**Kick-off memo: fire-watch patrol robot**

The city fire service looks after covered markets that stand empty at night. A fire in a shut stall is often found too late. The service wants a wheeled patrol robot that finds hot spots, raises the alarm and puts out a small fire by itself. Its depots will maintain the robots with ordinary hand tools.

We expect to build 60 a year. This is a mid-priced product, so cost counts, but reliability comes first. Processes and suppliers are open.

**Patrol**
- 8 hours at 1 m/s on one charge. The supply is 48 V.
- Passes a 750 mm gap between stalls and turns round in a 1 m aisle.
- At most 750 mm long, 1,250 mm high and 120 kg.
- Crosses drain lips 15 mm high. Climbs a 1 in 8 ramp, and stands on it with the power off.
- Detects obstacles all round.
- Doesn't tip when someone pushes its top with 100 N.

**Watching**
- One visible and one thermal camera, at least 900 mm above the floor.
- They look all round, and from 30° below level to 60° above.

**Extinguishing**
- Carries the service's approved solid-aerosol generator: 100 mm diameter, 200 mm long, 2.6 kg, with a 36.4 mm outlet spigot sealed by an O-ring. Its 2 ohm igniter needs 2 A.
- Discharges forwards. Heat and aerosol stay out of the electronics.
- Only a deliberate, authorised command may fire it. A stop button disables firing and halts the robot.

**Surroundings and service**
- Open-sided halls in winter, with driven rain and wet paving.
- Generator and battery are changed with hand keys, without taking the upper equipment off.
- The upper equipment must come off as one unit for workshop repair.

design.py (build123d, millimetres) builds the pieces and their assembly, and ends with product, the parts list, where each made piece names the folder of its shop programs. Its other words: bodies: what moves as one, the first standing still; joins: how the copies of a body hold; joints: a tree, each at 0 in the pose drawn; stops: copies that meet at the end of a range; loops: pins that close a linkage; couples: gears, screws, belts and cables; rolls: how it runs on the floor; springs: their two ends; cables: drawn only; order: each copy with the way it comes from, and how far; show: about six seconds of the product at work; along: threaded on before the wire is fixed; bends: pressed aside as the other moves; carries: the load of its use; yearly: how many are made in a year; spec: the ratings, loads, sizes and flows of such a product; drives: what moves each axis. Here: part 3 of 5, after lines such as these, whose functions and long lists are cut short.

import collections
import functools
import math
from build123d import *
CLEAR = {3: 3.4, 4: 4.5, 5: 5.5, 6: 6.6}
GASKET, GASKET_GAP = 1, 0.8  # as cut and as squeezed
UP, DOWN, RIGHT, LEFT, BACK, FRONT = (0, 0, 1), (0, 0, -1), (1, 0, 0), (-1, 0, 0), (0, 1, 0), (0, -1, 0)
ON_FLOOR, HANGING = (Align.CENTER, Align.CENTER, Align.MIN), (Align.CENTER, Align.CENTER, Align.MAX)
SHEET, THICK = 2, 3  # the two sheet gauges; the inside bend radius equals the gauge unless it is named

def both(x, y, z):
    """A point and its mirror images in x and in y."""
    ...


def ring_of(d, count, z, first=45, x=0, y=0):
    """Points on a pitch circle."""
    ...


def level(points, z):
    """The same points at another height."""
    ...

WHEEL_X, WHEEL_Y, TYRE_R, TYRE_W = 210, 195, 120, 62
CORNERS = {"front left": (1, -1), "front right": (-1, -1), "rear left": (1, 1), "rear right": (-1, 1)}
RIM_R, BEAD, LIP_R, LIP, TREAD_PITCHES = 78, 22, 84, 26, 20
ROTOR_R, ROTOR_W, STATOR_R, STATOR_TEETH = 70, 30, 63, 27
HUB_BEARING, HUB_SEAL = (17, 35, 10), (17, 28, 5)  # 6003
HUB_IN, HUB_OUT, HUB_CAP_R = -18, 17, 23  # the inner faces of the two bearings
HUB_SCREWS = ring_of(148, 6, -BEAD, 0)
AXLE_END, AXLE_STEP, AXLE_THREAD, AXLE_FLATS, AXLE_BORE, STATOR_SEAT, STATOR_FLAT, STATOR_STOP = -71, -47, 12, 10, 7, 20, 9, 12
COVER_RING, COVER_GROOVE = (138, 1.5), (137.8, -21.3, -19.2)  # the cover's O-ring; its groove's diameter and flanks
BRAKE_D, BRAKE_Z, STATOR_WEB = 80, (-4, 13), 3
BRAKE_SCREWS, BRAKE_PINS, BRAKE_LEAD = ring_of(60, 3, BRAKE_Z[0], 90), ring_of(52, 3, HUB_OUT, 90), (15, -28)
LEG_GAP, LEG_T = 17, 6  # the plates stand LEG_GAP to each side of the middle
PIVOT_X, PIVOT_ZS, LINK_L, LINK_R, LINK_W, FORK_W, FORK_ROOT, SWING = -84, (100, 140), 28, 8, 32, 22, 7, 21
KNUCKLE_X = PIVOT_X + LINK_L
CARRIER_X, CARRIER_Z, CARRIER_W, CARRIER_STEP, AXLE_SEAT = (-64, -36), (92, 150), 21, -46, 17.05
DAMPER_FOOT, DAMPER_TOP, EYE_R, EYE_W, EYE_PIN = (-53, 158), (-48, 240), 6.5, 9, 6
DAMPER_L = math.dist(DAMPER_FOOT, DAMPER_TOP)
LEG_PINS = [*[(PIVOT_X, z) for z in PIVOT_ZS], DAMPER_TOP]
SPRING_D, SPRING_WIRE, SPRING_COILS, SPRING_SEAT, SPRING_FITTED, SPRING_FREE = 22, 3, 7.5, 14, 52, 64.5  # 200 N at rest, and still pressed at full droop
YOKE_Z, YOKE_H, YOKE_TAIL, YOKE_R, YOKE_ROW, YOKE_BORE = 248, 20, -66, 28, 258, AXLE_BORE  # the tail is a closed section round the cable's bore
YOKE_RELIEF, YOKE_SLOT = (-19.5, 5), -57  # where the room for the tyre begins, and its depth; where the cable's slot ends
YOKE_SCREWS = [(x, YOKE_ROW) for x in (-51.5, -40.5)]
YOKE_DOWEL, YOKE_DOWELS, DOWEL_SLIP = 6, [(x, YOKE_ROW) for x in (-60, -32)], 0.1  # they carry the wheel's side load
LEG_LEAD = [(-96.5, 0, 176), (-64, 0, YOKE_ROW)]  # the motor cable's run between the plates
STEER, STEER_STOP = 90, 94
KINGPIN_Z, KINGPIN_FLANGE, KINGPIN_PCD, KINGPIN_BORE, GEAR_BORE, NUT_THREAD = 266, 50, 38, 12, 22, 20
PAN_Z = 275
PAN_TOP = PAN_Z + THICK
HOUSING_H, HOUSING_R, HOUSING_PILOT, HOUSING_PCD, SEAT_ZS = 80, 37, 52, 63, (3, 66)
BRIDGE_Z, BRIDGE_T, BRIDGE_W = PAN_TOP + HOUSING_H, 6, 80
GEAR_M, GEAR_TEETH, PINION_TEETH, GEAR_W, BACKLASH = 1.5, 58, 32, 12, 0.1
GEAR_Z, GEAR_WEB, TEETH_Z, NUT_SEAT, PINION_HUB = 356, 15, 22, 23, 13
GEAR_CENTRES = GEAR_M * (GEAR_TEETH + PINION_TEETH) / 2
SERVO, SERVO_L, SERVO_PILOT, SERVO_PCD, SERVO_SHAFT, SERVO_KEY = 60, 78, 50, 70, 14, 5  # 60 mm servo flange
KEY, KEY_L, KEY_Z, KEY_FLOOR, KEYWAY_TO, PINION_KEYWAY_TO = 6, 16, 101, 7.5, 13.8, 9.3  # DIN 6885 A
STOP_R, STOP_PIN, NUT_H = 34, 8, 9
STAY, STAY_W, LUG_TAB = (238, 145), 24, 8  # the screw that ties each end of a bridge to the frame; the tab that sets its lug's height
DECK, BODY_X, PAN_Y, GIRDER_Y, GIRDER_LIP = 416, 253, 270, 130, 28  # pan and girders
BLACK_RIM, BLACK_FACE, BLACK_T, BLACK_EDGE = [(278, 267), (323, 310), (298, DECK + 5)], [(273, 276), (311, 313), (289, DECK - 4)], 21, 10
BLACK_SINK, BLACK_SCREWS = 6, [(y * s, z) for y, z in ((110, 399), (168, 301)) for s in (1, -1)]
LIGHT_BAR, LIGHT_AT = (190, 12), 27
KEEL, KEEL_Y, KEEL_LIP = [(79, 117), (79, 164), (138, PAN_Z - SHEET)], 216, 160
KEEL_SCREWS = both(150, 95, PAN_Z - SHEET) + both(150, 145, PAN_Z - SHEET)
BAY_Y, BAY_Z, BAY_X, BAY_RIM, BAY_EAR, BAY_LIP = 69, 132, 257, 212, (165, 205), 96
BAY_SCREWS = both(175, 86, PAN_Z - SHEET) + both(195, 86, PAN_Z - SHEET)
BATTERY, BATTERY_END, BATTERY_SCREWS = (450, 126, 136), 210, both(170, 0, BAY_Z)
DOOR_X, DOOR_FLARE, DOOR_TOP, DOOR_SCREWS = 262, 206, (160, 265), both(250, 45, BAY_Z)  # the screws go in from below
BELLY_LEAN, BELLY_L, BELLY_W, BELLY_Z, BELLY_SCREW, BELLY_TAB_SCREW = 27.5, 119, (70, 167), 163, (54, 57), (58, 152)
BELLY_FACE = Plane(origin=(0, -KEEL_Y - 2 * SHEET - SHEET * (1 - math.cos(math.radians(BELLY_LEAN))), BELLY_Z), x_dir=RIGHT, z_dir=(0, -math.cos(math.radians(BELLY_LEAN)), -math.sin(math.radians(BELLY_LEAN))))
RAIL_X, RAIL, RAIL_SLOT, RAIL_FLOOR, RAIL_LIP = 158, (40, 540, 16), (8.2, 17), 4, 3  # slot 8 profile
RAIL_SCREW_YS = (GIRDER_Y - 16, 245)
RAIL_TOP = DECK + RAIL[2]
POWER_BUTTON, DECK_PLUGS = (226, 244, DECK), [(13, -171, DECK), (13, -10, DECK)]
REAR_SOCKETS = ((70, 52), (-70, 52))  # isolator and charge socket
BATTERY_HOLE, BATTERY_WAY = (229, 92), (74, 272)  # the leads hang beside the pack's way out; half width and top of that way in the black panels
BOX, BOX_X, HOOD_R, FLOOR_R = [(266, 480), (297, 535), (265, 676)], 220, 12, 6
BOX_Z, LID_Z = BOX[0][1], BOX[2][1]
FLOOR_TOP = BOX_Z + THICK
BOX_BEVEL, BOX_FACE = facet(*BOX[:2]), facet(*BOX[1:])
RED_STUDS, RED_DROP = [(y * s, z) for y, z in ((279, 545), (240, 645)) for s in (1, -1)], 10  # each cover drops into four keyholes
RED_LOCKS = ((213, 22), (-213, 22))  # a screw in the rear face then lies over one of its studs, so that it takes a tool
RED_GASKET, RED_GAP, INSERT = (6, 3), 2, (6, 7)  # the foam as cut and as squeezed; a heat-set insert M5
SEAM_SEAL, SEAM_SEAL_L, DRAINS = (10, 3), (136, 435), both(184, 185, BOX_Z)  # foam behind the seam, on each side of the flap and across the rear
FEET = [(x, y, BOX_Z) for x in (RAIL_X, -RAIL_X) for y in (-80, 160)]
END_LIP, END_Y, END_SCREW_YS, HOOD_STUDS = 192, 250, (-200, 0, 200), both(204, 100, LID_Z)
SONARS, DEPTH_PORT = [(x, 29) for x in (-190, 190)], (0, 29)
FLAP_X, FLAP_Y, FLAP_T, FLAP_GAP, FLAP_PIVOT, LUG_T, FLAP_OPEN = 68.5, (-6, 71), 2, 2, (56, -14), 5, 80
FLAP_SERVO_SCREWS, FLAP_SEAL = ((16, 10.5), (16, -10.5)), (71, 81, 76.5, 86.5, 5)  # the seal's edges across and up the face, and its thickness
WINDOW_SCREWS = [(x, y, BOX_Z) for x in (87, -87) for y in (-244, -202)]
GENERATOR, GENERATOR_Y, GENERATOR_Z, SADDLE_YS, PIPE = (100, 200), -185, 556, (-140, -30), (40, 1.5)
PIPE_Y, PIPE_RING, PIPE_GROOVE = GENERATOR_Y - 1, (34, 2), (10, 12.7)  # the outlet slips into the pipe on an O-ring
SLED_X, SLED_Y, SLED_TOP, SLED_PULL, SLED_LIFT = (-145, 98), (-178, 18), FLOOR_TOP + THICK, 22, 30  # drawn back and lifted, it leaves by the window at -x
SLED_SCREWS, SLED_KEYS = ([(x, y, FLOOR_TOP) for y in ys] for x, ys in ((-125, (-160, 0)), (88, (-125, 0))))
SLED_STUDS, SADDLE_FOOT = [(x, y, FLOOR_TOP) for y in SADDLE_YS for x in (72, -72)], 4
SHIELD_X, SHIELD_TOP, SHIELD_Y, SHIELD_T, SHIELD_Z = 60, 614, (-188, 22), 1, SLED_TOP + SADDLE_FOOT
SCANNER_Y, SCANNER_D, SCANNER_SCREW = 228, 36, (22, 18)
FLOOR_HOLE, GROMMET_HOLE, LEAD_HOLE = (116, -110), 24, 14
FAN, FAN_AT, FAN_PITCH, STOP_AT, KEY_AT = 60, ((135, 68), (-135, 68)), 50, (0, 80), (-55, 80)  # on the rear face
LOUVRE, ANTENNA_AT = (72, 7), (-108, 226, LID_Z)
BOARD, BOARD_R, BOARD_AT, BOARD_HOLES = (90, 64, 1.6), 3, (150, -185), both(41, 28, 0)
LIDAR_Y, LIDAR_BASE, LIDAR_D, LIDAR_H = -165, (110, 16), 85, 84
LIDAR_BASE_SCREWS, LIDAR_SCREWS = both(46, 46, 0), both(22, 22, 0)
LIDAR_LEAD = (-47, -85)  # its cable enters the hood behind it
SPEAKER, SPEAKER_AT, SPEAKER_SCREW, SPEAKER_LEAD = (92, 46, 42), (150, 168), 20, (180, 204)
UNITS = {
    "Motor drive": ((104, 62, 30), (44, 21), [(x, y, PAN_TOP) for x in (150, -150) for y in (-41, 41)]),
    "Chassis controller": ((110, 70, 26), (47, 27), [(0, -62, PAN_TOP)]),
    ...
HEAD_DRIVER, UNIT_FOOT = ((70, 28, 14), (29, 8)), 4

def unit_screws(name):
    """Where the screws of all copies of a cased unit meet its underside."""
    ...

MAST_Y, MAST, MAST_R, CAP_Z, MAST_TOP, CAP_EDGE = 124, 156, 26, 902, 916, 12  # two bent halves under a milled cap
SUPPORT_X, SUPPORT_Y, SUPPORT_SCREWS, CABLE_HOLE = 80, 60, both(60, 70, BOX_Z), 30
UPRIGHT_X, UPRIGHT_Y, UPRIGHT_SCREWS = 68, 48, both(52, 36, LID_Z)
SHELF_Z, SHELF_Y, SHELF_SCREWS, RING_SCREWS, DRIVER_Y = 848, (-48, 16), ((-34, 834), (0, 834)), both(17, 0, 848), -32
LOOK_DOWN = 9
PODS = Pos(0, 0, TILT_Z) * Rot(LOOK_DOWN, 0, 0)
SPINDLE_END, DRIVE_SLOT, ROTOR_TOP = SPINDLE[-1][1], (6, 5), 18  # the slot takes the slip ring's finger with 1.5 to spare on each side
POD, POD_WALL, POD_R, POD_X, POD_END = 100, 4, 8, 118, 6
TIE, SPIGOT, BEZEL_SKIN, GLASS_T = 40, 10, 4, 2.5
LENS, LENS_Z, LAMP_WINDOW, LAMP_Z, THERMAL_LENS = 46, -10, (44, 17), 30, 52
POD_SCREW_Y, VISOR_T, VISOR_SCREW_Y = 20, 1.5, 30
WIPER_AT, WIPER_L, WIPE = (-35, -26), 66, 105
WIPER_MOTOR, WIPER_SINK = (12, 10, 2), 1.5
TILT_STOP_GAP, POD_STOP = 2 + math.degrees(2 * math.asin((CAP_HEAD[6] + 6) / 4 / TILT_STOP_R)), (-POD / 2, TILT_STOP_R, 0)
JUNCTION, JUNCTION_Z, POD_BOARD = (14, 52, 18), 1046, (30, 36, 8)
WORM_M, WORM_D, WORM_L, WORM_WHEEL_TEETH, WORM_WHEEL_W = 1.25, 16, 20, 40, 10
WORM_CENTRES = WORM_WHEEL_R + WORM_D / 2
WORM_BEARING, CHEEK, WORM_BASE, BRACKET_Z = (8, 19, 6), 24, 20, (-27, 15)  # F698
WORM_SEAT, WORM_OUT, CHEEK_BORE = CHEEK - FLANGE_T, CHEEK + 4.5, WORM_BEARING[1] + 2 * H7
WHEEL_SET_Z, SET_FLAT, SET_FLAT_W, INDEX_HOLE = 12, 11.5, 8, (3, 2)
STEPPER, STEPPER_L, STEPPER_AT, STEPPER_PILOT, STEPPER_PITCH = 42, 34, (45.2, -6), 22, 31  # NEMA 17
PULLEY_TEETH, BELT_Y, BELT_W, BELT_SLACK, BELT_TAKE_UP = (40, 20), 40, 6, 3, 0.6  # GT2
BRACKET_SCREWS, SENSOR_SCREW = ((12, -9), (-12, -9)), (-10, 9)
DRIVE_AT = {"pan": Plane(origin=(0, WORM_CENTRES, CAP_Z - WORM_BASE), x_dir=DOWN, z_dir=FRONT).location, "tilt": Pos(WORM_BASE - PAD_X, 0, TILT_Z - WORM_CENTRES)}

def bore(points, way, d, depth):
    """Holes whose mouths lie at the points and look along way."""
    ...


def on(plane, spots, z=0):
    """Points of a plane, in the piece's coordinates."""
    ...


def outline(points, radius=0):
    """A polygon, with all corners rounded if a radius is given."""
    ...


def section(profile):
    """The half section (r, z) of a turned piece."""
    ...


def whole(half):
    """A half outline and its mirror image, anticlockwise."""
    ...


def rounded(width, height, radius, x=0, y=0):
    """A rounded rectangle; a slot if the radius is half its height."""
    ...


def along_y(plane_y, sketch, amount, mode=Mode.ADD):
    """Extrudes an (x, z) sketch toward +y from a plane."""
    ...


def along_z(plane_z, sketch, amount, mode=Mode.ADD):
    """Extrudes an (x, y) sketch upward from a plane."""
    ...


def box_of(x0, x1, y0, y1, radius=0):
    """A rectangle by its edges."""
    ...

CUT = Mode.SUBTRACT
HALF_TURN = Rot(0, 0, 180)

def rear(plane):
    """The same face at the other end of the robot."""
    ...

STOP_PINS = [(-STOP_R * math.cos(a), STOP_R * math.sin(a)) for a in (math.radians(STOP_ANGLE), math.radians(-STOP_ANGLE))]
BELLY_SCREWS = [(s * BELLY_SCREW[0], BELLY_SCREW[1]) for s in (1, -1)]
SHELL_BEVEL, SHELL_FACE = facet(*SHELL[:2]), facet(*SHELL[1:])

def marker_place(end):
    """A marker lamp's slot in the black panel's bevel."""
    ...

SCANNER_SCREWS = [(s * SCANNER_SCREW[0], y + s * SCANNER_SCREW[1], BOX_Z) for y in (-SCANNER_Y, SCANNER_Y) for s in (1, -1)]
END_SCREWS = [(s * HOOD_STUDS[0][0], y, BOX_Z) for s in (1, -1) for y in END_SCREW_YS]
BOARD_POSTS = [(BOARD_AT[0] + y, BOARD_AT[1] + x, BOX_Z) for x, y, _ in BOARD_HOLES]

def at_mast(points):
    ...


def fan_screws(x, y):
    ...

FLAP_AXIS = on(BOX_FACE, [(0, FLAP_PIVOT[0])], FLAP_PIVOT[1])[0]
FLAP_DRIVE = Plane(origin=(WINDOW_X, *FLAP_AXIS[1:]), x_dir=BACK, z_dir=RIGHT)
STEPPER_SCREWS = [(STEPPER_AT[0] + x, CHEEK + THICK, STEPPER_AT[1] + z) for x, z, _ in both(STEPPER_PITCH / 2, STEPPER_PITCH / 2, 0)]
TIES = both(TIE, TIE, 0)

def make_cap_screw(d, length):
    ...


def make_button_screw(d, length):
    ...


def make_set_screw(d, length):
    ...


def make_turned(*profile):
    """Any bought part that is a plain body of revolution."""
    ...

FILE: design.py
def make_grommet(hole, t):
    """For a sheet that lies from z = 0 to t."""
    r = hole / 2
    return make_turned((r - 3, -2, 0.5), (r, -2), (r + 1, -0.5), (r + 1, 0), (r, 0), (r, t), (r + 3, t), (r + 3, t + 2, 1), (r - 3, t + 2, 0.5))


def make_gland(hole, spots, d):
    """A closed, slit grommet for the hood, tight on each cable."""
    r = hole / 2
    with BuildPart() as gland:
        revolve(section([(0, -2), (r, -2), (r + 1, -0.5), (r + 1, 0), (r, 0), (r, SHEET), (r + 3, SHEET), (r + 3, SHEET + 2, 1), (0, SHEET + 2)]), Axis.Z)
        bore(level(spots, -2), DOWN, d, SHEET + 4)
    return gland.part


EAR_LEAN, EAR_Z = 45, 57
EARS = Plane(Rot(0, EAR_LEAN, 0) * Plane(origin=(6, 0, EAR_Z), z_dir=RIGHT).location)


def make_saddle():
    """A band clamp on its foot, about the generator's axis."""
    drop = GENERATOR_Z - SLED_TOP
    with BuildPart() as saddle:
        along_y(-10, outline(whole([(80, -drop), (80, SADDLE_FOOT - drop), (16, SADDLE_FOOT - drop), (16, 0)])), 20)
        with Locations(Rot(90, 0, 0)):
            Cylinder(GENERATOR[0] / 2 + 1.5, 20)
        along_y(-10, Rot(0, 0, -EAR_LEAN) * box_of(-6, 6, 0, EAR_Z + 6), 20)
        along_y(-10, Rot(0, 0, -EAR_LEAN) * box_of(-1, 1, 0, EAR_Z + 6), 20, CUT)  # the slit that its screw draws shut
        bore([(0, 10, 0)], BACK, GENERATOR[0], 20)
        bore([EARS.origin], EARS.z_dir, 5, 12)
        bore([EARS.origin], EARS.z_dir, CLEAR[5], 6)
        bore(both(SLED_STUDS[0][0], 0, -drop), DOWN, CLEAR[5], SADDLE_FOOT)
    return saddle.part


# ---- Bought units of the head
def make_stepper_case():
    with BuildPart() as case:
        along_z(-STEPPER_L, rounded(STEPPER, STEPPER, 5), STEPPER_L)
        Cylinder(STEPPER_PILOT / 2, 2, align=ON_FLOOR)
        bore([(0, 0, 2)], UP, 5.1, 20)
        bore(both(STEPPER_PITCH / 2, STEPPER_PITCH / 2, 0), UP, 3, 5)
    return case.part


def pulley_r(teeth):
    return teeth / math.pi - 0.25


def make_pulley(teeth, shaft):
    """From the end of its hub."""
    r, mid, hub = pulley_r(teeth), BELT_Y - WORM_OUT, shaft / 2 + 4.5
    with BuildPart() as pulley:
        revolve(section([(shaft / 2, 0), (5.5, 0), (5.5, 0.6), (hub, 0.6), (hub, mid - 4.5), (r + 2, mid - 4.5), (r + 2, mid - 3.5), (r, mid - 3.5), (r, mid + 3.5), (r + 2, mid + 3.5), (r + 2, mid + 4.5), (shaft / 2, mid + 4.5)]), Axis.Z)
        bore([(hub, 0, 3.8)], RIGHT, 3, hub)
    return pulley.part


def make_belt():
    """Round the worm's pulley at the origin and the stepper's on +x."""
    span, (big, small) = math.hypot(*STEPPER_AT), map(pulley_r, PULLEY_TEETH)
    a = math.acos((big - small) / span)
    with BuildPart() as belt:
        for grow, mode in ((1, Mode.ADD), (0, CUT)):
            p, q = ((big + grow) * math.cos(a), (big + grow) * math.sin(a)), (span + (small + grow) * math.cos(a), (small + grow) * math.sin(a))
            with BuildSketch():
                with BuildLine():
                    ThreePointArc(p, (-big - grow, 0), (p[0], -p[1]))
                    Line((p[0], -p[1]), (q[0], -q[1]))
                    ThreePointArc((q[0], -q[1]), (span + small + grow, 0), q)
                    Line(q, p)
                make_face()
            extrude(amount=BELT_W / 2, both=True, mode=mode)
    return belt.part


def make_home_sensor():
    """On the bracket's base, about its screw; its eye looks along +y at the worm wheel's hub."""
    with BuildPart() as sensor:
        along_z(0, box_of(-10, 13, -5, 5, 1), 3)
        along_z(3, box_of(7, 13, 1, 5, 1), 4)
        along_z(3, box_of(-10, -4.5, -1, 5, 1), 7)
        bore([(0, 0, 3)], UP, CLEAR[3], 3)
    return sensor.part


def make_slip_ring_body():
    with BuildPart() as body:
        along_z(0, rounded(44, 26, 13), 2.5)
        Cylinder(11, 26, align=HANGING)
        bore([(0, 0, 2.5)], UP, 8.1, 6)
        bore([(0, 0, -2.95)], UP, 12.1, 8.1)
        bore(level(RING_SCREWS, 0), DOWN, CLEAR[3], 2.5)
    return body.part


def make_slip_ring_rotor():
    """The spindle takes it round by its finger, and leaves it free sideways."""
    with BuildPart() as rotor:
        revolve(section([(0, -11), (6, -11), (6, -3), (4, -3), (4, ROTOR_TOP, 0.5), (0, ROTOR_TOP)]), Axis.Z)
        along_z(ROTOR_TOP - 3.5, box_of(-1.5, 1.5, -NUT_THREAD / 2, 0), 3)
    return rotor.part


def make_infrared_lamp():
    """Two LEDs in their reflectors, and the light sensor between them."""
    with BuildPart() as lamp:
        along_z(0, rounded(LAMP_WINDOW[0] + 8, LAMP_WINDOW[1] + 6, 4), 10)
        with Locations(*both(14, 0, 0)):
            Cone(6.5, 3, 5, align=ON_FLOOR, mode=CUT)
        with Locations(*both(14, 0, 5)):
            Sphere(2.5)
        bore([(0, 0, 0)], DOWN, 5, 2)
    return lamp.part


def make_camera(width, top, lens_d, lens_z, length):
    """A camera module on the pod's floor, its lens just behind the window."""
    floor = POD_WALL - POD / 2
    with BuildPart() as camera:
        along_y(-34, box_of(-width / 2, width / 2, floor, top, 3), length)
        with Locations(Plane(origin=(0, -34, lens_z), z_dir=FRONT)):
            Cylinder(lens_d / 2, 16, align=ON_FLOOR)
        for k in (1, 2, 3):  # the rings of the lens
            bore([(0, -50, lens_z)], FRONT, lens_d + 3 - 9 * k, 1.5 * k)
        bore(both(0, POD_SCREW_Y, floor), DOWN, 4, 8)
    return camera.part


def make_wiper_motor():
    with BuildPart() as motor:
        along_z(-25, rounded(*WIPER_MOTOR), 25)
        bore([(0, 0, 0)], UP, 3.1, 10)
    return motor.part


def make_wiper_arm():
    """z out of the bezel's face, y up the arm."""
    with BuildPart() as arm:
        revolve(section([(0, 1), (5, 1), (5, 8, 1.5), (0, 8)]), Axis.Z)
        along_z(4.5, box_of(-2, 2, 0, WIPER_L - 2), 2)
        bore([(0, 0, 1)], DOWN, 2.96, 5)
    return arm.part


def make_wiper_blade():
    """Its lip is pressed 0.2 on to the glass."""
    with BuildPart() as blade:
        along_y(13, outline(whole([(0.2, -0.2), (0.5, 2.5), (1.2, 2.5), (1.2, 4.5)])), WIPER_L - 13)
    return blade.part


# ---- Assembly: where each copy stands, what moves with it, what holds it, and when it goes in
places, bodies, joins, joints, loops, couples, stops, bends, springs, drives, cables = {}, {"frame": []}, [], [], [], [], [], [], [], [], []
SCREW_KINDS = {"Cap": ("ISO4762", make_cap_screw), "Button": ("ISO7380", make_button_screw), "Set": ("ISO4026", make_set_screw)}
screw_sizes, sockets = {}, collections.defaultdict(set)


def facing(point, way):
    return Plane(origin=point, z_dir=way).location


class Station:
    """A sub-assembly, described in a frame of its own; it records its steps in order."""

    def __init__(self, frame=Location(), body="frame"):
        self.frame, self.body, self.steps = frame, body, []

    def point(self, p):
        return [round(v, 4) for v in (self.frame * Pos(*p)).position]

    def way(self, v):
        return tuple(round(b - a, 4) for a, b in zip(self.point((0, 0, 0)), self.point(v)))

    def place(self, piece, where=Location(), body=None):
        places.setdefault(piece, []).append(self.frame * where)
        bodies.setdefault(body or self.body, []).append(copy := f"{piece}-{len(places[piece])}")
        return copy

    def fit(self, copies, way=None, travel=0, **more):
        """One step: the copies come from that way; a list of ways is a path from their place outward."""
        how = {} if way is None else {"path": [self.way(v) for v in way]} if isinstance(way, list) else {"from": self.way(way), "travel": travel}
        self.steps.append({"put": copies, **how, **more})

    def put(self, piece, where=Location(), way=None, travel=0, body=None, to=None, by="press", **more):
        self.fit([copy := self.place(piece, where, body)], way, travel, **more)
        if to:
            joins.append([copy, to, by])
        return copy

    def many(self, piece, points, way, travel=15, body=None, to=None, by="press", come=None):
        """Copies that stand on the points and look along way."""
        self.fit(copies := [self.place(piece, facing(p, way), body) for p in points], come or way, travel)
        joins.extend([copy, to, by] for copy in copies if to)
        return copies

    def screws(self, kind, d, length, points, way, body=None, come=None):
        """Screws that look along way; medium thread-locker locks and seals each of them."""
        screw_sizes[piece := f"{kind} screw M{d}x{length}"] = kind, d, length
        return self.many(piece, points, way, length + 8, body, come=come)

    def nuts(self, d, points, way, sheet):
        """Clinch nuts on the face of the sheet that looks along way."""
        self.many(f"Clinch nut M{d}", points, way, 8, to=sheet)

    def bearing(self, name, where, way, travel, inner_body, outer_body, housing=None, shaft=None):
        """It is pressed into the housing or on to the shaft; its other ring slides."""
        inner, outer = self.place(f"{name} inner ring", where, inner_body), self.place(f"{name} outer ring", where, outer_body)
        self.fit([inner, outer], way, travel)
        joins.append([outer, housing, "press"] if housing else [inner, shaft, "press"])

    def panel_device(self, piece, point, way, t, nut_path=None):
        """A switch, socket or sensor from outside, and its ring nut from inside."""
        inward = tuple(-Vector(way))
        copy = self.put(piece, facing(point, way), tuple(way), 50)
        self.put("Panel nut", facing(Vector(point) - Vector(way) * t, inward), inward, 40)
        return copy

    def take(self, name, group, way=None, travel=0):
        """Builds a group aside, then puts it in."""
        self.steps.append({"group": name, "steps": group.steps})
        self.fit(["@" + name], way, travel)

    def joint(self, name, parent, child, at, axis, kind="hinge", **more):
        joints.append({"name": name, "type": kind, "on": parent, "moves": child, "at": self.point(at), "axis": self.way(axis), **more})


def hub_motor(corner, frame):
    """Shell, magnet ring and tyre turn about the axle, its stator and its brake."""
    wheel, carrier = f"{corner} wheel", f"{corner} carrier"
    hub, core, lid = Station(frame, wheel), Station(frame, carrier), Station(frame, wheel)
    shell = hub.put("Hub shell")
    hub.many("Dowel 4x8", level(BRAKE_PINS, HUB_OUT + 5), DOWN, 50, to=shell)
    rotor = hub.put("Magnet ring", Pos(0, 0, -ROTOR_W / 2), DOWN, 45, to=shell, by="glue")
    hub.bearing("Hub bearing", Pos(0, 0, HUB_OUT), DOWN, 55, carrier, wheel, shell)
    axle = core.put("Axle")
    stator = core.put("Stator", way=DOWN, travel=90, to=axle)
    core.fit([core.place("Wheel brake"), core.place("Brake rotor", body=wheel)], UP, 40)
    core.screws("Button", 4, 10, level(BRAKE_SCREWS, BRAKE_Z[0] - STATOR_WEB), DOWN)
    core.put("Cable sleeve", Pos(0, 0, AXLE_END), DOWN, 15, to=axle)
    hub.take(f"{corner} stator", core, DOWN, 60)
    hub.put("Tyre", way=DOWN, travel=110, to=shell)
    cover = lid.put("Hub cover")
    lid.bearing("Hub bearing", Pos(0, 0, HUB_IN - HUB_BEARING[2]), UP, 15, carrier, wheel, cover)
    lid.put("Wheel encoder ring", Pos(0, 0, HUB_IN), UP, 10, to=cover, by="glue")
    lid.put("Hub seal", Pos(0, 0, -35), DOWN, 10, to=cover)
    lid.put("Hub O-ring", Pos(0, 0, sum(COVER_GROOVE[1:]) / 2), UP, 10)
    hub.take(f"{corner} hub cover", lid, DOWN, 60)
    hub.screws("Button", 4, 12, level(HUB_SCREWS, -LIP), DOWN)
    hub.joint(f"{corner} drive", carrier, wheel, (0, 0, 0), UP)
    drives.append({"joint": f"{corner} drive", "by": [stator, rotor], "rated": 6, "peak": 18, "speed": 720, "brake": True})
    return hub


def leg(corner, frame):
    """Kingpin, yoke and plates; two links carry the wheel, and a coil-over damper holds it down."""
    top, carrier_body, barrel_body, rod_body = (f"{corner} {part}" for part in ("leg", "carrier", "damper", "damper rod"))
    s, across = Station(frame, top), Rot(90, 0, 0)
    yoke = s.put("Yoke", Pos(0, 0, YOKE_Z))
    for side in (1, -1):
        s.many("Dowel 6x14", [(x, side * (LEG_GAP - 8), z) for x, z in YOKE_DOWELS], (0, side, 0), to=yoke)
    s.put("Cable sleeve", facing((YOKE_SLOT, 0, YOKE_ROW), RIGHT), LEFT, 25, to=yoke)
    kingpin = s.put("Kingpin", Pos(0, 0, KINGPIN_Z), UP, 10)
    s.screws("Cap", 5, 12, ring_of(KINGPIN_PCD, 4, YOKE_Z + YOKE_H - 8), DOWN)
    arm, pins = Station(frame, carrier_body), []
    carrier = arm.put("Wheel carrier", Pos(0, 0, TYRE_R))
    arm.take(f"{corner} hub motor", hub_motor(corner, frame * Pos(0, 0, TYRE_R) * Rot(0, 90, 0)), RIGHT, 110)
    arm.put("Axle nut", Pos(CARRIER_X[0], 0, TYRE_R) * Rot(0, -90, 0) * Rot(0, 0, 30), LEFT, 15)  # with thread-locker
    for z, name in zip(PIVOT_ZS, ("lower link", "upper link")):
        fork = Station(frame, f"{corner} {name}")
        link = fork.put("Swing link", Pos(PIVOT_X, 0, z) * across)
        for side in (1, -1):
            fork.many("Flanged bush", [(x, side * LINK_W / 2, z) for x in (PIVOT_X, KNUCKLE_X)], (0, side, 0), to=link)
        arm.take(f"{corner} {name}", fork, LEFT, 30)
        arm.put("Pivot pin", Pos(KNUCKLE_X, 0, z) * across, BACK, 40, to=carrier)
        pins.append(arm.put("Leg pin", Pos(PIVOT_X, 0, z) * across, BACK, 50, top))
    for side in (1, -1):
        arm.many("Pivot washer", [(KNUCKLE_X, side * LEG_GAP, z) for z in PIVOT_ZS], (0, side, 0))
        arm.screws("Button", 5, 12, [(KNUCKLE_X, side * (LEG_GAP + 1.2), z) for z in PIVOT_ZS], (0, side, 0))
    dx, dz = (b - a for a, b in zip(DAMPER_FOOT, DAMPER_TOP))
    strut = Station(frame * Plane(origin=(DAMPER_FOOT[0], 0, DAMPER_FOOT[1]), x_dir=(dz, 0, -dx), z_dir=(dx, 0, dz)).location, barrel_body)
    strut.fit([barrel := strut.place("Damper body"), rod := strut.place("Damper rod", body=rod_body), buffer := strut.place("Bump stop", Pos(0, 0, SPRING_SEAT), rod_body)])
    bends.append([buffer, barrel])
    spring = strut.put("Coil spring", Pos(0, 0, SPRING_SEAT), DOWN, 80, top)
    strut.put("Spring seat", Pos(0, 0, SPRING_SEAT), LEFT, 25, rod_body)
    arm.take(f"{corner} damper", strut, UP, 30)
    arm.put("Dowel 6x20", Pos(DAMPER_FOOT[0], 10, DAMPER_FOOT[1]) * across, BACK, 30, to=carrier)
    pins.append(arm.put("Leg pin", Pos(DAMPER_TOP[0], 0, DAMPER_TOP[1]) * across, BACK, 50, top))
    s.take(f"{corner} suspension", arm, DOWN, 30)
    plates, (low, high) = [], map(Vector, LEG_LEAD)
    for side, y in ((1, LEG_GAP + LEG_T), (-1, -LEG_GAP)):
        plates.append(s.put("Leg plate", Pos(0, y, 0) * across, (0, side, 0), 20))
        joins.extend([pin, plates[-1], "press"] for pin in pins)
        s.screws("Button", 5, 12, [(x, side * (LEG_GAP + LEG_T), z) for x, z in LEG_PINS], (0, side, 0))
        s.screws("Button", 6, 16, [(x, side * (LEG_GAP + LEG_T), z) for x, z in YOKE_SCREWS], (0, side, 0))
    s.put("Cable clip", Plane(origin=(low + high) / 2, x_dir=BACK, z_dir=high - low).location, LEFT, 30, to=plates[0], by="glue")
    s.joint(f"{corner} suspension", top, f"{corner} upper link", (PIVOT_X, 0, PIVOT_ZS[1]), FRONT, range=[-SWING, SWING])
    s.joint(f"{corner} knuckle", f"{corner} upper link", carrier_body, (KNUCKLE_X, 0, PIVOT_ZS[1]), FRONT)
    s.joint(f"{corner} lower link", top, f"{corner} lower link", (PIVOT_X, 0, PIVOT_ZS[0]), FRONT)
    strut.joint(f"{corner} damper eye", top, barrel_body, (0, 0, DAMPER_L), FRONT)
    strut.joint(f"{corner} damper stroke", barrel_body, rod_body, (0, 0, 52), UP, "slide")
    loops.append({"between": [f"{corner} lower link", carrier_body], "at": s.point((KNUCKLE_X, 0, PIVOT_ZS[0])), "axis": s.way(FRONT)})
    loops.append({"between": [rod_body, carrier_body], "at": strut.point((0, 0, 0)), "axis": s.way(FRONT)})
    stops.extend({"joint": f"{corner} suspension", "at": end, "between": [rod, barrel]} for end in (-SWING, SWING))
    springs.append({"copy": spring, "from": [rod_body, strut.point((0, 0, SPRING_SEAT))], "to": [barrel_body, strut.point((0, 0, SPRING_SEAT + SPRING_FITTED))]})
    return s, kingpin


CORNER_FRAMES = {corner: Pos(sx * WHEEL_X, sy * WHEEL_Y, 0) * Rot(0, 0, 90 - 90 * sx) for corner, (sx, sy) in CORNERS.items()}


def running_gear(s):
    """Each bridge gets its two housings and servos on the bench and goes into the pan as one; the legs then slide up through it."""
    outputs, cases = {}, {}
    for end, y in (("front", -WHEEL_Y), ("rear", WHEEL_Y)):
        beam, corners = Station(Pos(0, y, BRIDGE_Z) * Rot(0, 0, 180 * (y > 0))), (f"{end} left", f"{end} right")
        bridge = beam.put("Steering bridge")
        beam.many("Dowel 8x18", both(WHEEL_X - STOP_R, 0, 0), UP, 25, to=bridge)
        for corner in corners:
            case, mount = Station(CORNER_FRAMES[corner]), Station(CORNER_FRAMES[corner])
            housing = case.put("Steering housing", Pos(0, 0, PAN_TOP))
            for z, way in zip(SEAT_ZS, (DOWN, UP)):
                case.bearing("Kingpin bearing", Pos(0, 0, PAN_TOP + z), way, 30, f"{corner} leg", "frame", housing)
            case.put("Kingpin seal", Pos(0, 0, PAN_TOP - 4), DOWN, 15, to=housing)
            case.put("Steering encoder", Pos(0, 0, BRIDGE_Z), UP, 15, to=housing, by="glue")
            mount.take(f"{corner} steering housing", case, DOWN, 20)
            mount.screws("Button", 5, 16, ring_of(HOUSING_PCD, 4, BRIDGE_Z + BRIDGE_T), UP)
            site, turn = Station(CORNER_FRAMES[corner] * Pos(-GEAR_CENTRES, 0, BRIDGE_Z), f"{corner} pinion"), Rot(0, 0, 180 / PINION_TEETH)
            cases[corner] = site.place("Steering servo", body="frame"), site.place("Servo output", turn)
            site.fit(list(cases[corner]), DOWN, 40)
            site.screws("Button", 5, 12, ring_of(SERVO_PCD, 4, BRIDGE_T), UP, "frame")
            hub = Station(site.frame * turn * Pos(0, 0, GEAR_Z + TEETH_Z - PINION_HUB - BRIDGE_Z), site.body)
            outputs[corner] = hub.put("Steering pinion", way=UP, travel=30)
            hub.screws("Set", 4, 6, [(0, SERVO_SHAFT / 2 + 5.99, PINION_HUB / 2)], BACK)
            site.joint(f"{corner} pinion", "frame", site.body, (0, 0, 0), UP)
            beam.steps += mount.steps + site.steps + hub.steps
        s.take(f"{end} bridge", beam, UP, 150)
    s.screws("Button", 5, 12, [p for x, y, _ in both(WHEEL_X, WHEEL_Y, 0) for p in ring_of(HOUSING_PCD, 4, PAN_Z, x=x, y=y)], DOWN)
    s.screws("Button", 6, 12, both(*STAY, BRIDGE_Z + BRIDGE_T), UP)
    for corner, frame in CORNER_FRAMES.items():
        top = f"{corner} leg"
        site, wheel, (module, kingpin) = Station(frame, top), Station(frame * Pos(0, 0, GEAR_Z), top), leg(corner, frame)
        site.take(f"{corner} leg", module, DOWN, 130)
        site.put("Key", Pos(0, 0, KINGPIN_Z + KEY_Z), [(4.5, 0, 0), (0, 0, 40)], to=kingpin)
        gear = wheel.put("Steering gear")
        wheel.many("Dowel 8x20", [(x, y, TEETH_Z + GEAR_W - 20) for x, y in STOP_PINS], UP, 25, to=gear)  # they overlap the bridge's pin by 6
        wheel.put("Steering encoder ring", Pos(0, 0, 7), DOWN, 15, to=gear, by="glue")
        site.take(f"{corner} steering gear", wheel, UP, 60)
        site.put("Lock nut", Pos(0, 0, GEAR_Z + NUT_SEAT), UP, 15)
        site.joint(f"{corner} steer", "frame", top, (0, 0, PAN_TOP + HOUSING_H / 2), UP, range=[-STEER, STEER])
        couples.append({"follows": f"{corner} pinion", "drive": f"{corner} steer", "ratio": -GEAR_TEETH / PINION_TEETH, "between": [outputs[corner], gear]})
        drives.append({"joint": f"{corner} steer", "by": list(cases[corner]), "rated": 11, "peak": 20, "speed": 180})  # 0.32 N m x 25 x 1.8, less losses
        s.steps += site.steps


def cased_units(s, z, sheet):
    names = [name for name, (_, _, spots) in UNITS.items() if spots[0][2] == z]
    s.nuts(4, level([p for name in names for p in unit_screws(name)], z - THICK), DOWN, sheet)
    for name in names:
        s.fit([s.place(name, Pos(*p)) for p in UNITS[name][2]], UP, 150)
        s.screws("Button", 4, 10, level(unit_screws(name), z + UNIT_FOOT), UP)


def side_place(x):
    """A side cover's place: its back on the plane at x."""
    return Plane.YZ.offset(x).location


def chassis():
    s, frame, hull = Station(), Station(), Station()
    pan, keel = frame.put("Frame pan"), hull.put("Keel")
    ends, girders, bulkheads = [Station(Rot(0, 0, turn)) for turn in (0, 180)], [], []
    for end in ends:  # MIG fillets
        beam = Station(end.frame)
        girders.append(beam.put("Girder"))
        beam.nuts(4, [(x, RAIL_SCREW_YS[0], DECK - SHEET - THICK) for x in (RAIL_X, -RAIL_X)], DOWN, girders[-1])
        frame.take(f"girder {len(girders)}", beam, UP, 150)
        joins.append([girders[-1], pan, "weld"])
        bulkheads.append(hull.put("Bulkhead", end.frame, end.way(FRONT), 20, to=keel, by="weld"))
        for side in (1, -1):
            lug = frame.put("Bridge lug", end.frame * Pos(side * STAY[0], GIRDER_Y, BRIDGE_Z - BRIDGE_T), end.way(BACK), 10, to=girders[-1], by="weld")
            joins.append([lug, pan, "weld"])
    frame.nuts(5, level(KEEL_SCREWS + BAY_SCREWS, PAN_TOP), UP, pan)
    for end, bulkhead in zip(ends, bulkheads):
        inside, nose = Station(end.frame), Station(end.frame)
        inside.nuts(4, [(BODY_X - THICK, y, z) for y, z in BLACK_SCREWS], LEFT, pan)
        bracket = nose.put("Belly bracket", way=FRONT, travel=20, to=bulkhead, by="weld")
        nose.nuts(4, [(x, -KEEL_Y, BELLY_TAB_SCREW[1]) for x in (BELLY_TAB_SCREW[0], -BELLY_TAB_SCREW[0])], BACK, bulkhead)
        nose.nuts(4, on(BELLY_FACE, BELLY_SCREWS, -2 * SHEET), tuple(-BELLY_FACE.z_dir), bracket)
        frame.steps += inside.steps
        hull.steps += nose.steps
    s.take("frame weldment", frame)
    s.put(f"Grommet {GROMMET_HOLE}x{THICK}", Pos(*BATTERY_HOLE, PAN_Z), UP, 15, to=pan, by="snap")
    cased_units(s, PAN_TOP, pan)
    s.put("Battery tray", way=DOWN, travel=30)
    s.screws("Button", 5, 8, BAY_SCREWS, DOWN)
    s.take("keel weldment", hull, DOWN, 130)
    s.screws("Button", 5, 8, KEEL_SCREWS, DOWN)
    running_gear(s)
    skin = Station()
    shell = skin.put("Chassis shell")
    skin.nuts(4, both(RAIL_X, RAIL_SCREW_YS[1], DECK - SHEET), DOWN, shell)
    for bevel in (SHELL_BEVEL, rear(SHELL_BEVEL)):
        inward = tuple(-bevel.z_dir)
        diffuser = skin.put("Light diffuser", bevel.location * Pos(0, LIGHT_AT, -SHEET), inward, 20, to=shell, by="glue")
        skin.put("Light strip", bevel.location * Pos(0, LIGHT_AT, -SHEET - THICK - 4), inward, 20, to=diffuser, by="glue")
    skin.panel_device("Power button", POWER_BUTTON, UP, SHEET)
    for plug in DECK_PLUGS:
        skin.panel_device("Deck plug", plug, UP, SHEET)
    for piece, spot in zip(("Isolator", "Charge socket"), on(rear(SHELL_FACE), REAR_SOCKETS)):
        skin.panel_device(piece, spot, rear(SHELL_FACE).z_dir, SHEET)
    s.take("chassis shell", skin, UP, 160)
    for x in (RAIL_X, -RAIL_X):
        track = Station(Pos(x, 0, DECK))
        rail = track.put("Rail")
        for _, y, _ in FEET[:2]:
            track.put("Slot nut", Pos(0, y, 0), BACK if y > 0 else FRONT, 220)
        if x < 0:
            track.put("Rail cap", Pos(0, -RAIL[1] / 2, 0), FRONT, 20, to=rail, by="glue")
        track.put("Rail cap", HALF_TURN * Pos(0, -RAIL[1] / 2, 0), BACK, 20, to=rail, by="glue")
        s.take(f"rail at {x}", track, UP, 30)
    for y, length in zip(RAIL_SCREW_YS, (12, 10)):
        s.screws("Cap", 4, length, both(RAIL_X, y, DECK + RAIL_FLOOR), UP)
    for end, name in zip(ends, ("left", "right")):
        end.put("Belly cover", way=[(0, -12, -12), (0, 0, -150)])
        end.screws("Button", 4, 6, on(BELLY_FACE, BELLY_SCREWS), tuple(BELLY_FACE.z_dir))
        end.screws("Button", 4, 6, [(side * BELLY_TAB_SCREW[0], -KEEL_Y - 2 * SHEET, BELLY_TAB_SCREW[1]) for side in (1, -1)], FRONT)
        side = Station(end.frame * side_place(BODY_X))
        panel = side.put("Black panel")
        for k in (1, -1):
            side.put("Marker lamp", marker_place(k) * Pos(0, 0, 2), DOWN, 25, to=panel, by="glue")
        end.take(f"{name} black panel", side, RIGHT, 40)
        end.screws("Cap", 4, 20, [(BODY_X + BLACK_T - BLACK_SINK, y, z) for y, z in BLACK_SCREWS], RIGHT)
        s.steps += end.steps
    s.put("Battery", Pos(0, 0, BAY_Z + SHEET), RIGHT, 530)
    s.screws("Button", 6, 12, BATTERY_SCREWS, DOWN)
    for end, name in zip(ends, ("left", "right")):
        hatch = Station(end.frame)
        hatch.nuts(4, level([p for p in DOOR_SCREWS if p[0] > 0], BAY_Z + 2 * SHEET), UP, hatch.put("Battery door"))
        s.take(f"{name} battery door", hatch, end.way(RIGHT), 50)
    s.screws("Button", 4, 8, DOOR_SCREWS, DOWN)
    return s


def outlet_chamber():
    """Welded shut round the pipe, so that neither aerosol nor rain gets past it into the box. A servo opens the flap before the generator is fired."""
    s, pane = Station(), Station(BOX_FACE.location, "flap")
    frame = s.put("Window frame")
    baffle = s.put("Outlet baffle", way=BACK, travel=20, to=frame, by="weld")
    joins.append([s.put("Drip tray", way=FRONT, travel=110, to=frame, by="weld"), baffle, "weld"])
    pipe = s.put("Outlet pipe", Pos(0, PIPE_Y, GENERATOR_Z) * Rot(90, 0, 0), BACK, 120, to=baffle, by="weld")
    s.nuts(4, level(WINDOW_SCREWS, FLOOR_TOP + SHEET), UP, frame)
    flap = pane.put("Flap")
    lugs = [pane.put("Flap lug", Plane(origin=(x, *FLAP_PIVOT), x_dir=BACK, z_dir=RIGHT).location, DOWN, 15, to=flap, by="weld") for x in (FLAP_X - LUG_T, -FLAP_X)]
    s.take("flap", pane, FRONT, 40)
    s.many("Dowel 4x14", [(LUG_T - FLAP_X, *FLAP_AXIS[1:])], LEFT, 20, "flap", to=lugs[1])
    s.fit(servo := [s.place("Flap servo", FLAP_DRIVE.location), s.place("Flap servo shaft", FLAP_DRIVE.location, "flap")], RIGHT, 20)
    joins.append([servo[1], lugs[0], "press"])
    s.screws("Button", 3, 6, on(FLAP_DRIVE, FLAP_SERVO_SCREWS, 3), RIGHT)
    s.joint("flap", "frame", "flap", FLAP_AXIS, LEFT, range=[0, FLAP_OPEN])
    stops.append({"joint": "flap", "at": 0, "between": [flap, pipe]})
    drives.append({"joint": "flap", "by": servo, "rated": 0.2, "peak": 0.5, "speed": 180})
    return s


def extinguisher():
    """Generator, clamps and shield on their sled: changed as one, and refilled on the bench."""
    s, can, forward = Station(), Station(), Pos(0, GENERATOR_Y, GENERATOR_Z) * Rot(90, 0, 0)
    s.many("Stud M5x16", SLED_STUDS, UP, 20, to=s.put("Generator sled"), come=DOWN)
    generator = can.put("Aerosol generator", forward)
    for y, way in zip(SADDLE_YS, (FRONT, BACK)):
        can.put("Band clamp", Pos(0, y, GENERATOR_Z), way, 90, to=generator, by="clamp")
        can.screws("Button", 5, 12, [tuple(EARS.origin + Vector(0, y, GENERATOR_Z))], tuple(EARS.z_dir))
    can.put("Outlet O-ring", forward * Pos(0, 0, sum(PIPE_GROOVE) / 2), FRONT, 15)
    s.take("generator", can, UP, 60)
    s.put("Heat shield", way=UP, travel=140)
    s.many("Nut M5", level(SLED_STUDS, SHIELD_Z + SHIELD_T), UP)
    return s

def payload(s):
    """The box is built on its floor, bolted to the rails, and closed by hood and red covers; the extinguisher goes in by the side."""
    tray, top = Station(), Station()
    floor = tray.put("Box floor")
    tray.nuts(5, level(SLED_SCREWS, BOX_Z), DOWN, floor)
    tray.many("Standoff M3x10", BOARD_POSTS, UP, to=floor, come=DOWN)
    cased_units(tray, FLOOR_TOP, floor)
    tray.many("Sled stud", SLED_KEYS, UP, 20)
    tray.many("Nut M5", level(SLED_KEYS, BOX_Z), DOWN)
    for spot in on(BOX_BEVEL, SONARS):
        tray.panel_device("Ultrasonic sensor", spot, BOX_BEVEL.z_dir, THICK)
    tray.put("Depth camera", BOX_BEVEL.location * Pos(*DEPTH_PORT), tuple(-BOX_BEVEL.z_dir), 20, to=floor, by="glue")
    beside = (SEAM_SEAL_L[1] - SEAM_SEAL_L[0]) / 2
    for piece, bevel, x in (("Front seam seal", BOX_BEVEL, beside), ("Front seam seal", BOX_BEVEL, -beside), ("Rear seam seal", rear(BOX_BEVEL), 0)):
        tray.put(piece, bevel.location * Pos(x, math.dist(*BOX[:2]) - 2.4, -THICK - SEAM_SEAL[1]), tuple(-bevel.z_dir), 10, to=floor, by="glue")
    tray.put(f"Grommet {GROMMET_HOLE}x{THICK}", Pos(*FLOOR_HOLE, BOX_Z), UP, 15, to=floor, by="snap")
    tray.many("Planar lidar", both(0, SCANNER_Y, FLOOR_TOP), UP, 60)
    tray.screws("Button", 4, 10, SCANNER_SCREWS, DOWN)
    tray.put("Igniter board", Pos(*BOARD_AT, BOX_Z + 10) * Rot(0, 0, 90), UP, 30)
    tray.screws("Button", 3, 6, level(BOARD_POSTS, BOX_Z + 10 + BOARD[2]), UP)
    tray.take("outlet chamber", outlet_chamber(), UP, 140)
    tray.screws("Button", 4, 8, WINDOW_SCREWS, DOWN)
    for turn in (0, 180):
        prop, side = Station(Pos(0, MAST_Y, 0) * Rot(0, 0, turn)), Station(Rot(0, 0, turn))
        support = prop.put("Mast support")
        prop.nuts(5, level([p for p in SUPPORT_SCREWS if p[1] > 0], FLOOR_TOP + THICK), UP, support)
        prop.nuts(5, level([p for p in UPRIGHT_SCREWS if p[1] > 0], LID_Z - SHEET - THICK), DOWN, support)
        tray.take(f"mast support at {turn}", prop, UP, 100)
        side.nuts(4, level([p for p in END_SCREWS if p[0] > 0], FLOOR_TOP + SHEET), UP, side.put("End frame"))
        tray.take(f"end frame at {turn}", side, side.way(RIGHT), 40)
    tray.screws("Button", 5, 8, at_mast(SUPPORT_SCREWS), DOWN)
    tray.screws("Button", 4, 8, END_SCREWS, DOWN)
    s.many("Box foot", level(FEET, RAIL_TOP), UP)
    s.take("box floor", tray, UP, 60)
    s.screws("Cap", 6, 60, level(FEET, FLOOR_TOP), UP)

    hood, back = top.put("Box hood"), rear(BOX_FACE)
    top.many("Stud M4x10", HOOD_STUDS, DOWN, to=hood, come=UP)
    top.nuts(4, [(x, y + LIDAR_Y, LID_Z - SHEET) for x, y, _ in LIDAR_BASE_SCREWS], DOWN, hood)
    top.nuts(5, on(back, RED_LOCKS, -SHEET), tuple(-back.z_dir), hood)
    top.put("Flap seal", BOX_FACE.location * Pos(0, 0, -SHEET), tuple(-BOX_FACE.z_dir), 15, to=hood, by="glue")
    for hole, (x, y) in ((GROMMET_HOLE, LIDAR_LEAD), (LEAD_HOLE, SPEAKER_LEAD), (CABLE_HOLE, (0, MAST_Y))):
        top.put(f"Grommet {hole}x{SHEET}", Pos(x, y, LID_Z - SHEET), UP, 15, to=hood, by="snap")
    for x, y in FAN_AT:
        top.put("Fan", back.location * Pos(x, y, -SHEET), tuple(-back.z_dir), 30)
        top.put("Fan louvre", back.location * Pos(x, y), tuple(back.z_dir), 20)
        top.screws("Button", 4, 16, on(back, fan_screws(x, y), LOUVRE[1]), tuple(back.z_dir))
    for piece, spot in zip(("Stop button", "Key switch"), on(back, (STOP_AT, KEY_AT))):
        top.panel_device(piece, spot, back.z_dir, SHEET)
    top.panel_device("Antenna", ANTENNA_AT, UP, SHEET)
    top.put("Speaker", Pos(*SPEAKER_AT, LID_Z), UP, 20)
    top.screws("Button", 4, 10, [(SPEAKER_AT[0] + k * SPEAKER_SCREW, SPEAKER_AT[1], LID_Z - SHEET) for k in (1, -1)], DOWN)
    lidar = Station(Pos(0, LIDAR_Y, LID_Z))
    lidar.put("Lidar base")
    lidar.fit([lidar.place("Lidar", Pos(0, 0, LIDAR_BASE[1])), lidar.place("Lidar window", Pos(0, 0, LIDAR_BASE[1] + 32))], UP, 20)
    lidar.screws("Cap", 3, 10, level(LIDAR_SCREWS, 10), DOWN)
    top.take("lidar", lidar, UP, 20)
    top.screws("Button", 4, 16, [(x, y + LIDAR_Y, LID_Z + LIDAR_BASE[1] - 5) for x, y, _ in LIDAR_BASE_SCREWS], UP)
    s.take("box hood", top, UP, 160)
    for x, y, _ in HOOD_STUDS:
        s.put("Nut M4", facing((x, y, LID_Z - 2 * SHEET), DOWN), [(0, 0, -40), (math.copysign(40, x), 0, 0)])


def close_box(s):
    """The last steps, and the first of a service."""
    back = rear(BOX_FACE)
    s.take("extinguisher", extinguisher(), [(0, SLED_PULL, 0), (0, 0, SLED_LIFT), (-BOX_X - SLED_X[1] - 20, 0, 0)])
    s.screws("Button", 5, 10, level(SLED_SCREWS, SLED_TOP), UP, come=[(0, 0, 65), (-130, 0, 0)])
    for turn in (0, 180):
        side, studs = Station(Rot(0, 0, turn) * side_place(BOX_X + RED_GAP)), [(y, z, 0) for y, z in RED_STUDS]
        cover = side.put("Red cover")
        side.many("Insert M5", studs, DOWN, to=cover)
        side.many("Cover stud", studs, DOWN)
        side.put("Cover gasket", way=DOWN, travel=15, to=cover, by="glue")
        s.take(f"red cover at {turn}", side, [(0, 0, RED_DROP), side.way((0, 0, 30))])
    s.screws("Button", 5, 20, on(back, RED_LOCKS), tuple(back.z_dir))


def worm_drive(axis, frame, carrier):
    """Stepper, 2:1 belt and worm on one bracket: 80:1 at the wheel. The teeth are packed with polyglycol worm grease, NLGI 1."""
    s, worm_body, rotor_body = Station(frame, carrier), f"{axis} worm", f"{axis} rotor"
    bracket = s.put("Worm bracket")
    s.nuts(4, [(THICK - WORM_BASE, y, z) for y, z in BRACKET_SCREWS], RIGHT, bracket)
    s.put("Home sensor", Plane(origin=(THICK - WORM_BASE, *SENSOR_SCREW), x_dir=BACK, z_dir=RIGHT).location, UP, 20)
    s.screws("Cap", 3, 5, [(THICK - WORM_BASE + 3, *SENSOR_SCREW)], RIGHT)
    along = lambda x, y, z: Plane(origin=(x, y, z), x_dir=DOWN, z_dir=BACK).location
    worm = s.put("Worm", along(0, 0, 0), BACK, 70, worm_body)
    for side in (1, -1):
        s.bearing("Worm bearing", facing((0, side * WORM_SEAT, 0), (0, side, 0)), (0, side, 0), 30, worm_body, carrier, shaft=worm)
    s.put("Clip", along(0, -WORM_OUT - 0.7, 0), UP, 20, worm_body, to=worm, by="snap")
    x, z = STEPPER_AT
    s.fit(motor := [s.place("Stepper", along(x, CHEEK, z)), s.place("Stepper shaft", along(x, CHEEK, z), rotor_body)], FRONT, 60)
    s.screws("Button", 3, 6, STEPPER_SCREWS, BACK)
    pulleys = []
    for piece, (px, pz), shaft, body in (("Worm pulley", (0, 0), WORM_BEARING[0], worm_body), ("Motor pulley", STEPPER_AT, 5, rotor_body)):
        pulleys.append(s.put(piece, along(px, WORM_OUT, pz), BACK, 25, body))
        s.screws("Set", 3, 4, [(px, WORM_OUT + 3.8, pz - shaft / 2 - 4)], DOWN, body)
        s.joint(body, carrier, body, (px, CHEEK if px else 0, pz), BACK)
    belt = s.put("Belt", Plane(origin=(0, BELT_Y, 0), x_dir=(x, 0, z), z_dir=BACK).location, in_place="wound")
    couples.append({"follows": worm_body, "drive": axis, "ratio": WORM_WHEEL_TEETH, "between": [worm, f"Worm wheel-{len(places['Worm'])}"]})
    couples.append({"follows": rotor_body, "drive": worm_body, "between": pulleys[::-1], "belt": belt})
    drives.append({"joint": axis, "by": motor, "rated": 4, "peak": 6, "speed": 60 if axis == "pan" else 40})  # 0.2 N m x 80 at 40 %; the worm locks itself
    return s


def worm_wheel(s, axis, body, way):
    """Lays the wheel on its worm; returns the station of its set screw."""
    place = DRIVE_AT[axis] * Pos(0, 0, WORM_CENTRES) * Rot(LOOK_DOWN * (axis == "tilt"), 0, 0) * Rot(0, -90, 0)
    hub = Station(s.frame * place, body)
    s.put("Worm wheel", place, way, 120, body)
    hub.screws("Set", 5, 6, [(17.5, 0, WHEEL_SET_Z)], RIGHT)
    return hub


def pod(frame, side):
    """Side -1 holds the visible camera with lamp and wiper, side 1 the thermal camera."""
    s = Station(frame * PODS * Pos(side * POD_X, 0, 0), "pods")
    case = Station(s.frame * Rot(0, 0, 90 - 90 * side), "pods")
    tube = case.put("Pod tube")
    case.screws("Cap", 6, 10, [POD_STOP], LEFT)
    case.many("Thin nut M6", [(POD_WALL - POD / 2, *POD_STOP[1:])], RIGHT)
    if side < 0:
        case.put("Wiper driver", Pos(0, 0, POD / 2 - POD_WALL - POD_BOARD[2]), [(0, 0, -4), (0, 80, 0)], to=tube, by="glue")
    s.take(f"pod tube {side}", case, (side, 0, 0), 30)
    s.put("Lock nut", facing((side * (POD_WALL - POD / 2), 0, 0), (side, 0, 0)), [(side * 12, 0, 0), (0, 80, 0)])
    s.put("Visible camera" if side < 0 else "Thermal camera", way=BACK, travel=110)
    s.screws("Button", 4, 10, both(0, POD_SCREW_Y, -POD / 2), DOWN)
    front, skin = Station(s.frame * Plane(origin=(0, -POD / 2, 0), x_dir=RIGHT, z_dir=BACK).location, "pods"), BEZEL_SKIN - POD_END
    if side < 0:
        bezel = front.put("Camera bezel")
        front.put("Camera window", Pos(0, -LENS_Z, -POD_END), DOWN, 20, to=bezel, by="glue")
        front.put("Lamp window", Pos(0, -LAMP_Z, -POD_END), DOWN, 20, to=bezel, by="glue")
        front.put("Infrared lamp", Pos(0, -LAMP_Z, skin), UP, 20, to=bezel, by="glue")  # the bezel is its heat sink
        spindle = Pos(WIPER_AT[0], -WIPER_AT[1], skin - WIPER_SINK) * Rot(180, 0, 0)
        front.fit(motor := [front.place("Wiper motor", spindle), front.place("Wiper shaft", spindle, "wiper")], UP, 30)
        joins.append([motor[0], bezel, "glue"])
        face, lever = spindle * Pos(0, 0, BEZEL_SKIN - WIPER_SINK), Station(front.frame, "wiper")
        arm = lever.put("Wiper arm", face)
        lever.put("Wiper blade", face, DOWN, 10, to=arm, by="glue")
        front.take("wiper arm", lever, DOWN, 15)
        joins.append([arm, motor[1], "press"])
        front.joint("wiper", "pods", "wiper", tuple(spindle.position), UP, range=[0, WIPE])
        drives.append({"joint": "wiper", "by": motor, "rated": 0.1, "peak": 0.2, "speed": 120})
    else:
        bezel = front.put("Thermal bezel")
        front.put("Thermal window", Pos(0, 0, skin - GLASS_T), UP, 20, to=bezel, by="glue")
    for way in (FRONT, BACK):
        s.put("Pod gasket", Plane(origin=Vector(way) * (POD - GASKET_GAP) / 2, x_dir=RIGHT, z_dir=way).location, way, 10)
    s.take(f"bezel {side}", front, FRONT, 45)
    s.put("Pod back", Plane(origin=(0, POD / 2, 0), x_dir=RIGHT, z_dir=FRONT).location, BACK, 20)
    s.screws("Cap", 4, 100, [(x, POD / 2 + POD_END - 3, z) for x, z, _ in TIES], BACK)
    s.put("Sun hood", way=UP, travel=60)
    s.screws("Button", 4, 6, both(0, VISOR_SCREW_Y, POD / 2 + VISOR_T), UP)
    return s
